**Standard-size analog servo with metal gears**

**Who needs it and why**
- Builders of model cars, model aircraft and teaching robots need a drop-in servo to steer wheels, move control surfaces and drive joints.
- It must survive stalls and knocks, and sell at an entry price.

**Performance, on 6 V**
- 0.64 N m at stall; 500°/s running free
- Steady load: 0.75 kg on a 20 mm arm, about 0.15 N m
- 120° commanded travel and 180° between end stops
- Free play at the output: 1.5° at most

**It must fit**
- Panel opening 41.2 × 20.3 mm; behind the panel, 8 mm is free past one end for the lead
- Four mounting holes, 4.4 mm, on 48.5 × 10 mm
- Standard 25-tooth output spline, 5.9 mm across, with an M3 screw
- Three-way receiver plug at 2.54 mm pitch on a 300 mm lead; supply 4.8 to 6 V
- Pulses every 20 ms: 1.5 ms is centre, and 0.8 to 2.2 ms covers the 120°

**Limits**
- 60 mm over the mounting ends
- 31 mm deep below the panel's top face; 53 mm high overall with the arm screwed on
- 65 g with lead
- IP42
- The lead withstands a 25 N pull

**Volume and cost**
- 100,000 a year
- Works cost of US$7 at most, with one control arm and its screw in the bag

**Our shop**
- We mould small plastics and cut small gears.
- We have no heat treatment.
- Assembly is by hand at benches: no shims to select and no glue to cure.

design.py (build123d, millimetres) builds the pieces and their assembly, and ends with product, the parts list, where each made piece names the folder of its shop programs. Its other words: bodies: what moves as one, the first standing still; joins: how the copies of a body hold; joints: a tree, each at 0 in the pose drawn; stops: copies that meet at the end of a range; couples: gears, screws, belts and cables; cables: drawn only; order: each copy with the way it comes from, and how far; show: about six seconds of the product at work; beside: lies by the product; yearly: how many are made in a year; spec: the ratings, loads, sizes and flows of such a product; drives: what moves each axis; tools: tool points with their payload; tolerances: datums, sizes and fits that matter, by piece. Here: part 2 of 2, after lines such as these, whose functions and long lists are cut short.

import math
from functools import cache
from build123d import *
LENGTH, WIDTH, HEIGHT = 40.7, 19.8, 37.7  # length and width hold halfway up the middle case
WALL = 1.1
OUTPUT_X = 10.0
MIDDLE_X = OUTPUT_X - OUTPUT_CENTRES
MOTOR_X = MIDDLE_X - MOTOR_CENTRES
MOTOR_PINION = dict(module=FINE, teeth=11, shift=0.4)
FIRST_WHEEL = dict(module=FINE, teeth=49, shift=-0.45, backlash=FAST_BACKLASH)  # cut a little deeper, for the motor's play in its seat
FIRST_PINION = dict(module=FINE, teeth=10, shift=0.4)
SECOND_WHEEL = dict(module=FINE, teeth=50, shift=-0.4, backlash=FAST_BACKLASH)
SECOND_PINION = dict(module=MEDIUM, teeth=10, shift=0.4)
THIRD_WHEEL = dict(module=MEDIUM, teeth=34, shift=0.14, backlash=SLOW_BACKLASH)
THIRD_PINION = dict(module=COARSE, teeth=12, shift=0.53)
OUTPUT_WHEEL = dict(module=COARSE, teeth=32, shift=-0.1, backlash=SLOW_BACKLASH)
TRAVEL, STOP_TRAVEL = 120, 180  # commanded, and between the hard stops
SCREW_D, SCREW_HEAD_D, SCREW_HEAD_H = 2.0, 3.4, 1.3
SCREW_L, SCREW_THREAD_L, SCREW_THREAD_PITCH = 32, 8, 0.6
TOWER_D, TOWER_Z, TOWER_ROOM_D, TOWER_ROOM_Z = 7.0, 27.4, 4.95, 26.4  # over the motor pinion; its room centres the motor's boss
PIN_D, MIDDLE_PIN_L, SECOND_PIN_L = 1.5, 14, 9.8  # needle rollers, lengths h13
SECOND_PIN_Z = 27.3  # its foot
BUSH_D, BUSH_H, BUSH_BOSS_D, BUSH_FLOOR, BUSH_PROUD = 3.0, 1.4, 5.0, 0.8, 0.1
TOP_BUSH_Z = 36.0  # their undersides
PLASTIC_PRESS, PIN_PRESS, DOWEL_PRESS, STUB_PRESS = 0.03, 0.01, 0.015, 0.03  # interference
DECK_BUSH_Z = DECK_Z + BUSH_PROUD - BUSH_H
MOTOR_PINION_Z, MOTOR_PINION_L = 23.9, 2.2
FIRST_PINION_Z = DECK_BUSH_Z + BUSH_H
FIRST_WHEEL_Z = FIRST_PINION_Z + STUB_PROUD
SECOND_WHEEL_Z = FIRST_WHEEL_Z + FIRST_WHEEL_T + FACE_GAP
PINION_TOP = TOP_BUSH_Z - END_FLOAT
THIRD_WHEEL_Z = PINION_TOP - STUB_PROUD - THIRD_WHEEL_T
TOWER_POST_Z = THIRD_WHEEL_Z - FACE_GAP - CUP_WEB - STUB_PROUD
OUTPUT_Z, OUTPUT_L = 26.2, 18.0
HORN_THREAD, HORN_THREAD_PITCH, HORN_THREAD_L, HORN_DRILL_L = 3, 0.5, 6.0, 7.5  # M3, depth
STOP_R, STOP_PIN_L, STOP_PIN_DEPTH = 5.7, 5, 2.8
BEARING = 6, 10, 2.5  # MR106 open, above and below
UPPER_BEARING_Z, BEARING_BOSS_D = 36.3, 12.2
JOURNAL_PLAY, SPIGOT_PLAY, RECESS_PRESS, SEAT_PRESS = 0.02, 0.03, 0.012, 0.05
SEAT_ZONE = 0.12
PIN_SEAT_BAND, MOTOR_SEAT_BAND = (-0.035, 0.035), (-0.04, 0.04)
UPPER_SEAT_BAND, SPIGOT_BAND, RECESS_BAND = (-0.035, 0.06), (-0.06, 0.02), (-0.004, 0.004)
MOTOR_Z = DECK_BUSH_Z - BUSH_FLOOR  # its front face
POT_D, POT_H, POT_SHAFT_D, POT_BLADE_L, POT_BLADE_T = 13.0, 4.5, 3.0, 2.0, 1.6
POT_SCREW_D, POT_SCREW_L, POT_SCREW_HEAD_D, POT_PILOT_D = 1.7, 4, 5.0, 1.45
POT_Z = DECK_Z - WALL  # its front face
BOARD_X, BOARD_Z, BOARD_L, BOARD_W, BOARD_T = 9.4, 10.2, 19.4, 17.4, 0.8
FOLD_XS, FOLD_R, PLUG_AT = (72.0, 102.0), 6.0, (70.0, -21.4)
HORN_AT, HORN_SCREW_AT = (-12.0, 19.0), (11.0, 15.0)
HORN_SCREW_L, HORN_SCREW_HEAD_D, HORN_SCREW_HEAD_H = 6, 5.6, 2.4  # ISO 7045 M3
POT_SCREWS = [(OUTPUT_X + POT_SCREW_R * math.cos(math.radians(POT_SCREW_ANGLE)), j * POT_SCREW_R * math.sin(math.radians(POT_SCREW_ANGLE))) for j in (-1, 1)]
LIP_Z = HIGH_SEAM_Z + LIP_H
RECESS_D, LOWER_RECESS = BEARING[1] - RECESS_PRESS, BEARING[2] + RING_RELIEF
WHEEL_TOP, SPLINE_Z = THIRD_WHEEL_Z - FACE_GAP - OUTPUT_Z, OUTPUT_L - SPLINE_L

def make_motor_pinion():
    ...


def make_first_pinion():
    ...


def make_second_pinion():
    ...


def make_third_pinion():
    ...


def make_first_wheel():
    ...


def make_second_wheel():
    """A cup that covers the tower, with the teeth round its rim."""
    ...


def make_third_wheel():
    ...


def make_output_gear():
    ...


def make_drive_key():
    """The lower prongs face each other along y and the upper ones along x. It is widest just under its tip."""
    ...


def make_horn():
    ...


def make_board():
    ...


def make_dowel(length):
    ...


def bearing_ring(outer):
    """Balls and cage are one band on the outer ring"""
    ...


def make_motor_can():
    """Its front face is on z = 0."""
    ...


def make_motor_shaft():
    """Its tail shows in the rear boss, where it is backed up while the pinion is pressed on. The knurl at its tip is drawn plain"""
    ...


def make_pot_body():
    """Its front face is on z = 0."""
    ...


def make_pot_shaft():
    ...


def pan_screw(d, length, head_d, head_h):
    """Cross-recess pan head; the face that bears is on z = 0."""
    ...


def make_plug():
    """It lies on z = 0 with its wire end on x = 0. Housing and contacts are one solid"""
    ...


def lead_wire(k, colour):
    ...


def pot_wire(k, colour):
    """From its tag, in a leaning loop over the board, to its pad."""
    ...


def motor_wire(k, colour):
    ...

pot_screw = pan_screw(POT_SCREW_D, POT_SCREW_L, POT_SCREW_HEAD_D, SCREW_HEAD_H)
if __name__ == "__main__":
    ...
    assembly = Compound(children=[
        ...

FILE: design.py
        Location((MIDDLE_X, 0, DECK_BUSH_Z)) * make_dowel(MIDDLE_PIN_L),  # Middle pin-1
        Location((MOTOR_X, 0, SECOND_PIN_Z)) * make_dowel(SECOND_PIN_L),  # Second pin-1
        Location((MOTOR_X, 0, MOTOR_Z)) * make_motor_can(),  # Motor-1
        Location((MOTOR_X, 0, MOTOR_Z)) * make_motor_shaft(),  # Motor shaft-1
        Location((MOTOR_X, 0, MOTOR_PINION_Z)) * make_motor_pinion(),  # Motor pinion-1
        Location((MIDDLE_X, 0, FIRST_WHEEL_Z)) * make_first_wheel(),  # First wheel-1
        Location((MIDDLE_X, 0, FIRST_PINION_Z), (0, 0, 180 / FIRST_PINION["teeth"])) * make_first_pinion(),  # First pinion-1
        Location((MOTOR_X, 0, SECOND_WHEEL_Z)) * make_second_wheel(),  # Second wheel-1
        Location((MOTOR_X, 0, TOWER_POST_Z)) * make_second_pinion(),  # Second pinion-1
        Location((MIDDLE_X, 0, THIRD_WHEEL_Z), (0, 0, 180 / THIRD_WHEEL["teeth"])) * make_third_wheel(),  # Third wheel-1
        Location((MIDDLE_X, 0, PINION_TOP), (180, 0, 180 / THIRD_PINION["teeth"])) * make_third_pinion(),  # Third pinion-1
        Location((OUTPUT_X, 0, OUTPUT_Z)) * make_output_gear(),  # Output gear-1
        Location((OUTPUT_X + STOP_R, 0, OUTPUT_Z + WHEEL_TOP - STOP_PIN_DEPTH)) * make_dowel(STOP_PIN_L),  # Stop pin-1
        Location((OUTPUT_X, 0, UPPER_BEARING_Z)) * bearing_ring(outer=False),  # Upper bearing inner ring-1
        Location((OUTPUT_X, 0, UPPER_BEARING_Z)) * bearing_ring(outer=True),  # Upper bearing outer ring-1
        Location((OUTPUT_X, 0, OUTPUT_Z)) * bearing_ring(outer=False),  # Lower bearing inner ring-1
        Location((OUTPUT_X, 0, OUTPUT_Z)) * bearing_ring(outer=True),  # Lower bearing outer ring-1
        Location((OUTPUT_X, 0, OUTPUT_Z + LOWER_RECESS)) * make_drive_key(),  # Drive key-1
        Location((OUTPUT_X, 0, POT_Z)) * make_pot_body(),  # Potentiometer-1
        Location((OUTPUT_X, 0, POT_Z)) * make_pot_shaft(),  # Potentiometer shaft-1
        *[Location((x, y, POT_Z - POT_H), (180, 0, 0)) * pot_screw for x, y in POT_SCREWS],  # Potentiometer screw
        Location((BOARD_X, 0, BOARD_Z)) * make_board(),  # Control board-1
        Location((*PLUG_AT, 0), (0, 0, 180)) * make_plug(),  # Plug-1
        Location((*HORN_AT, 0)) * make_horn(),  # Horn-1
        Location((*HORN_SCREW_AT, HORN_SCREW_HEAD_H), (180, 0, 0)) * pan_screw(HORN_THREAD, HORN_SCREW_L, HORN_SCREW_HEAD_D, HORN_SCREW_HEAD_H),  # Horn screw-1
    ])

BLACK, ABOVE, BELOW = "#1c1c1d plastic", [0, 0, 1], [0, 0, -1]
MOTOR = "brushed DC servo motor 17 x 19, knurled 1.5 mm shaft, 6 V, 20000 rpm, stall 6 mN m at 2.3 A"
POT = "servo potentiometer 13 mm, 5k linear, 220 deg, blade shaft"
MR106 = "ball bearing MR106 open 6x10x2.5"


def made(folder, material, finish, **more):
    return {"folder": folder, "material": material, "finish": finish, **more}


def bought(name, finish, grams, material="steel", **more):
    return {"bought": name, "material": material, "finish": finish, "grams": grams, **more}


def self_tapping(d, start, end):
    return [{"male": True, "d": d, "pitch": -SCREW_THREAD_PITCH, "from": [0, 0, -start], "to": [0, 0, -end]}]


def hinge(name, x, z, **more):
    return {"name": name, "type": "hinge", "on": "case", "moves": name, "at": [x, 0, z], "axis": ABOVE, **more}


def mesh(fast, slow, pinion, wheel, between):
    return {"follows": fast, "drive": slow, "ratio": -wheel["teeth"] / pinion["teeth"], "between": between}


def held(x, z, d, band):
    return {"at": [round(x + d / 2, 3), 0, round(z, 3)], "size": list(band)}


def case_drawing(*features):
    """The upper seam's face and the first two seats are the datums."""
    return {"datums": [[0, WIDTH / 2 - WALL, LIP_Z], features[0]["at"], features[1]["at"]], "features": [{**feature, "position": SEAT_ZONE} for feature in features]}


def put(*copies, way=ABOVE, travel=20):
    return {"put": list(copies), "from": way, "travel": travel}


product = {
    "name": "Standard analog metal-gear servo",
    "yearly": 100000,
    "pieces": {
        "Top case": made("top_case", "PA6-GF30", BLACK),
        "Middle case": made("middle_case", "PA6-GF30", BLACK),
        "Bottom cover": made("bottom_cover", "PA6-GF30", BLACK),
        "Horn": made("horn", "PA6-GF30", BLACK),
        "Grommet": made("grommet", "TPE", "black rubber"),
        "Label": made("label", "PET", "#38383a plastic"),
        "Drive key": made("drive_key", "acetal (POM)", "white plastic"),
        "Deck bush": made("deck_bush", "brass C360", "brass"),
        "Pin bush": made("pin_bush", "brass C360", "brass"),
        "Motor pinion": made("motor_pinion", "brass C360", "brass"),
        "First wheel": made("first_wheel", "brass C360", "brass"),
        "First pinion": made("first_pinion", "alloy steel 42CrMo4", "steel"),
        "Second wheel": made("second_wheel", "brass C360", "brass"),
        "Second pinion": made("second_pinion", "alloy steel 42CrMo4", "steel"),
        "Third wheel": made("third_wheel", "brass C360", "brass"),
        "Third pinion": made("third_pinion", "alloy steel 42CrMo4", "steel"),
        "Output gear": made("output_gear", "brass C260", "brass"),
        "Control board": made("control_board", "FR4", "green plastic"),
        "Case screw": bought("thread-forming pan head screw PB2x32, cross recess", "nickel", 0.8, threads=self_tapping(SCREW_D, SCREW_L - SCREW_THREAD_L, SCREW_L)),
        "Potentiometer screw": bought("thread-forming washer head screw PWB1.7x4, cross recess", "nickel", 0.2, threads=self_tapping(POT_SCREW_D, 0, POT_SCREW_L)),
        "Horn screw": {"bought": "ISO7045 M3x6"},  # its locking patch is left off
        "Middle pin": bought("hardened pin, needle roller 1.5 x 14", "ground steel", 0.19, "hardened steel, 60 HRC"),
        "Second pin": bought("hardened pin, needle roller DIN 5402-3 1.5 x 9.8", "ground steel", 0.13, "hardened steel, 60 HRC"),
        "Stop pin": bought("hardened dowel pin 1.5 h6 x 5", "ground steel", 0.07, "hardened steel, 60 HRC"),
        "Motor": bought(MOTOR, "zinc steel", 16),
        "Motor shaft": bought(MOTOR, "steel", 0.3),
        "Potentiometer": bought(POT, "#27508c plastic", 1.5, "plastic"),
        "Potentiometer shaft": bought(POT, "steel", 0.6),
        "Upper bearing inner ring": bought(MR106, "steel", 0.2),
        "Upper bearing outer ring": bought(MR106, "steel", 0.35),
        "Lower bearing inner ring": bought(MR106, "steel", 0.2),
        "Lower bearing outer ring": bought(MR106, "steel", 0.35),
        "Plug": bought("JR servo plug, three crimped sockets at 2.54 mm, 6 V DC 3 A", "black plastic", 0.5, "plastic"),
    },
    "bodies": {
        "case": ["Middle case-1"],
        "output": ["Output gear-1", "Stop pin-1", "Upper bearing inner ring-1", "Lower bearing outer ring-1", "Drive key-1", "Potentiometer shaft-1"],
        "third gear": ["Third wheel-1", "Third pinion-1"],
        "second gear": ["Second wheel-1", "Second pinion-1"],
        "first gear": ["First wheel-1", "First pinion-1"],
        "rotor": ["Motor shaft-1", "Motor pinion-1"],
    },
    "joins": [
        ["Deck bush-1", "Middle case-1", "press"], ["Pin bush-1", "Top case-1", "press"], ["Pin bush-2", "Top case-1", "press"],
        ["Middle pin-1", "Deck bush-1", "press"], ["Second pin-1", "Middle case-1", "press"],  # light fits; the top case shuts both pins in
        ["Motor-1", "Middle case-1", "press"], ["Control board-1", "Middle case-1", "press"],  # between crush ribs
        ["Label-1", "Top case-1", "glue"],
        ["Motor pinion-1", "Motor shaft-1", "press"],
        ["First pinion-1", "First wheel-1", "press"], ["Second pinion-1", "Second wheel-1", "press"], ["Third pinion-1", "Third wheel-1", "press"],
        ["Stop pin-1", "Output gear-1", "press"],
        ["Upper bearing outer ring-1", "Top case-1", "press"], ["Lower bearing outer ring-1", "Output gear-1", "press"],
    ],
    "joints": [
        hinge("output", OUTPUT_X, UPPER_BEARING_Z, range=[-STOP_TRAVEL / 2, STOP_TRAVEL / 2]),
        hinge("third gear", MIDDLE_X, THIRD_WHEEL_Z),
        hinge("second gear", MOTOR_X, TOWER_POST_Z),
        hinge("first gear", MIDDLE_X, FIRST_WHEEL_Z),
        hinge("rotor", MOTOR_X, MOTOR_Z),
    ],
    "stops": [{"joint": "output", "at": side * STOP_TRAVEL / 2, "between": ["Stop pin-1", "Top case-1"]} for side in (-1, 1)],
    # 202:1 in all, at 66%: 60 degrees in 0.13 s and 0.58 N m on 4.8 V, 0.10 s and 0.73 N m on 6 V
    "couples": [
        mesh("third gear", "output", THIRD_PINION, OUTPUT_WHEEL, ["Third pinion-1", "Output gear-1"]),
        mesh("second gear", "third gear", SECOND_PINION, THIRD_WHEEL, ["Second pinion-1", "Third wheel-1"]),
        mesh("first gear", "second gear", FIRST_PINION, SECOND_WHEEL, ["First pinion-1", "Second wheel-1"]),
        mesh("rotor", "first gear", MOTOR_PINION, FIRST_WHEEL, ["Motor pinion-1", "First wheel-1"]),
    ],
    "drives": [{"joint": "output", "by": ["Motor-1", "Motor shaft-1"], "rated": 0.15, "peak": 0.64, "speed": 500, "brake": False}],
    "tools": [{"on": "Output gear-1", "at": [OUTPUT_X, 0, OUTPUT_Z + OUTPUT_L], "payload_kg": 0.75}],
    # Supply: 4.8 to 6 V from the receiver, 0.2 A running and 2.2 A stalled, on the lead's red and brown wires (J1).
    # Logic: 3.3 V, 3 mA, from the regulator U4, for the amplifiers U1, the switches U2 and the potentiometer.
    # Command: pulses on the orange wire, to U2; 0.8 to 2.2 ms are 120 degrees, and 0.5 to 2.5 ms stay short of the stops.
    # Without them the motor gets no current, and the output can be turned by hand.
    # Motor: bridge Q1 to Q4 (12 A) on the gate driver U3, through two wires from J3.
    # Potentiometer: its wiper to U1's error amplifier, through three wires from J2.
    "cables": [
        lead_wire(-1, "#4a2620 plastic"), lead_wire(0, "#b3161c plastic"), lead_wire(1, "#c8561c plastic"),
        pot_wire(0, "black plastic"), pot_wire(1, "white plastic"), pot_wire(2, "red plastic"),
        motor_wire(0, "red plastic"), motor_wire(1, "black plastic"),
    ],
    "order": [
        {"put": ["Middle case-1"]},
        put("Deck bush-1", "Second pin-1"),
        put("Middle pin-1"),
        put("Potentiometer-1", "Potentiometer shaft-1", way=BELOW, travel=35),
        put("Potentiometer screw-1", "Potentiometer screw-2", way=BELOW, travel=25),
        {"group": "motor", "steps": [{"put": ["Motor-1", "Motor shaft-1"]}, put("Motor pinion-1")]},
        put("@motor", way=BELOW, travel=30),
        {"group": "first gear", "steps": [{"put": ["First wheel-1"]}, put("First pinion-1")]},
        put("@first gear"),
        {"group": "second gear", "steps": [{"put": ["Second wheel-1"]}, put("Second pinion-1")]},
        put("@second gear"),
        {"group": "output", "steps": [
            {"put": ["Output gear-1"]},
            put("Stop pin-1"),
            put("Drive key-1", way=BELOW),
            put("Lower bearing outer ring-1", "Lower bearing inner ring-1", way=BELOW)]},
        put("@output"),  # with the potentiometer at its electrical centre and the stop pin midway
        {"group": "third gear", "steps": [{"put": ["Third wheel-1"]}, put("Third pinion-1", way=BELOW)]},
        put("@third gear"),  # the teeth, the pins and the gap round the output are greased here; no grease is drawn
        {"group": "top", "steps": [
            {"put": ["Top case-1"]},
            put("Pin bush-1", "Pin bush-2", way=BELOW),
            put("Upper bearing inner ring-1", "Upper bearing outer ring-1", way=BELOW)]},
        put("@top"),
        # Plug, grommet and board come on the lead, and all wires are soldered before the board goes in; each has a step of its own
        put("Control board-1", way=BELOW),
        put("Grommet-1", way=BELOW),
        put("Plug-1"),  # the servo is now fed pulses of 1.5 ms, and the trimmer RV1 is turned until the output stands at neutral
        put("Bottom cover-1", way=BELOW),
        put("Case screw-1", "Case screw-2", "Case screw-3", "Case screw-4", way=BELOW, travel=40),
        put("Label-1"),
        put("Horn-1", "Horn screw-1"),  # packed loose, for the user to fit
    ],
    "show": [
        {"move": {"output": TRAVEL / 2}, "seconds": 1.2},
        {"move": {"output": -TRAVEL / 2}, "seconds": 2},
        {"move": {"output": TRAVEL / 4}, "seconds": 1.6},
        {"move": {"output": 0}, "seconds": 1.2},
    ],
    "beside": ["Horn-1", "Horn screw-1"],
    "tolerances": {
        "Top case": case_drawing(
            held(MIDDLE_X, TOP_BUSH_Z + BUSH_H / 2, BUSH_D - PLASTIC_PRESS, PIN_SEAT_BAND),
            held(OUTPUT_X, UPPER_BEARING_Z + BEARING[2] / 2, BEARING[1] - SEAT_PRESS, UPPER_SEAT_BAND),
            held(MOTOR_X, TOP_BUSH_Z + BUSH_H / 2, BUSH_D - PLASTIC_PRESS, PIN_SEAT_BAND)),
        "Middle case": case_drawing(
            held(MIDDLE_X, DECK_BUSH_Z + BUSH_H / 2, BUSH_D - PLASTIC_PRESS, PIN_SEAT_BAND),
            held(OUTPUT_X, OUTPUT_Z + BEARING[2] / 2, BEARING[0] - SPIGOT_PLAY, SPIGOT_BAND),
            held(MOTOR_X, (SECOND_PIN_Z + TOWER_POST_Z) / 2, PIN_D - PIN_PRESS, PIN_SEAT_BAND),
            held(MOTOR_X, POT_Z, TOWER_ROOM_D, MOTOR_SEAT_BAND)),
        "Output gear": {"features": [held(0, BEARING[2] / 2, RECESS_D, RECESS_BAND)]},
    },
    "spec": {
        "grams": 58, "volts": 6, "ip": 42,
        "loads": [{"joint": "output", "newton_metres": 0.64}],
        "mates": [["Output gear-1", "M3"]],
    },
}
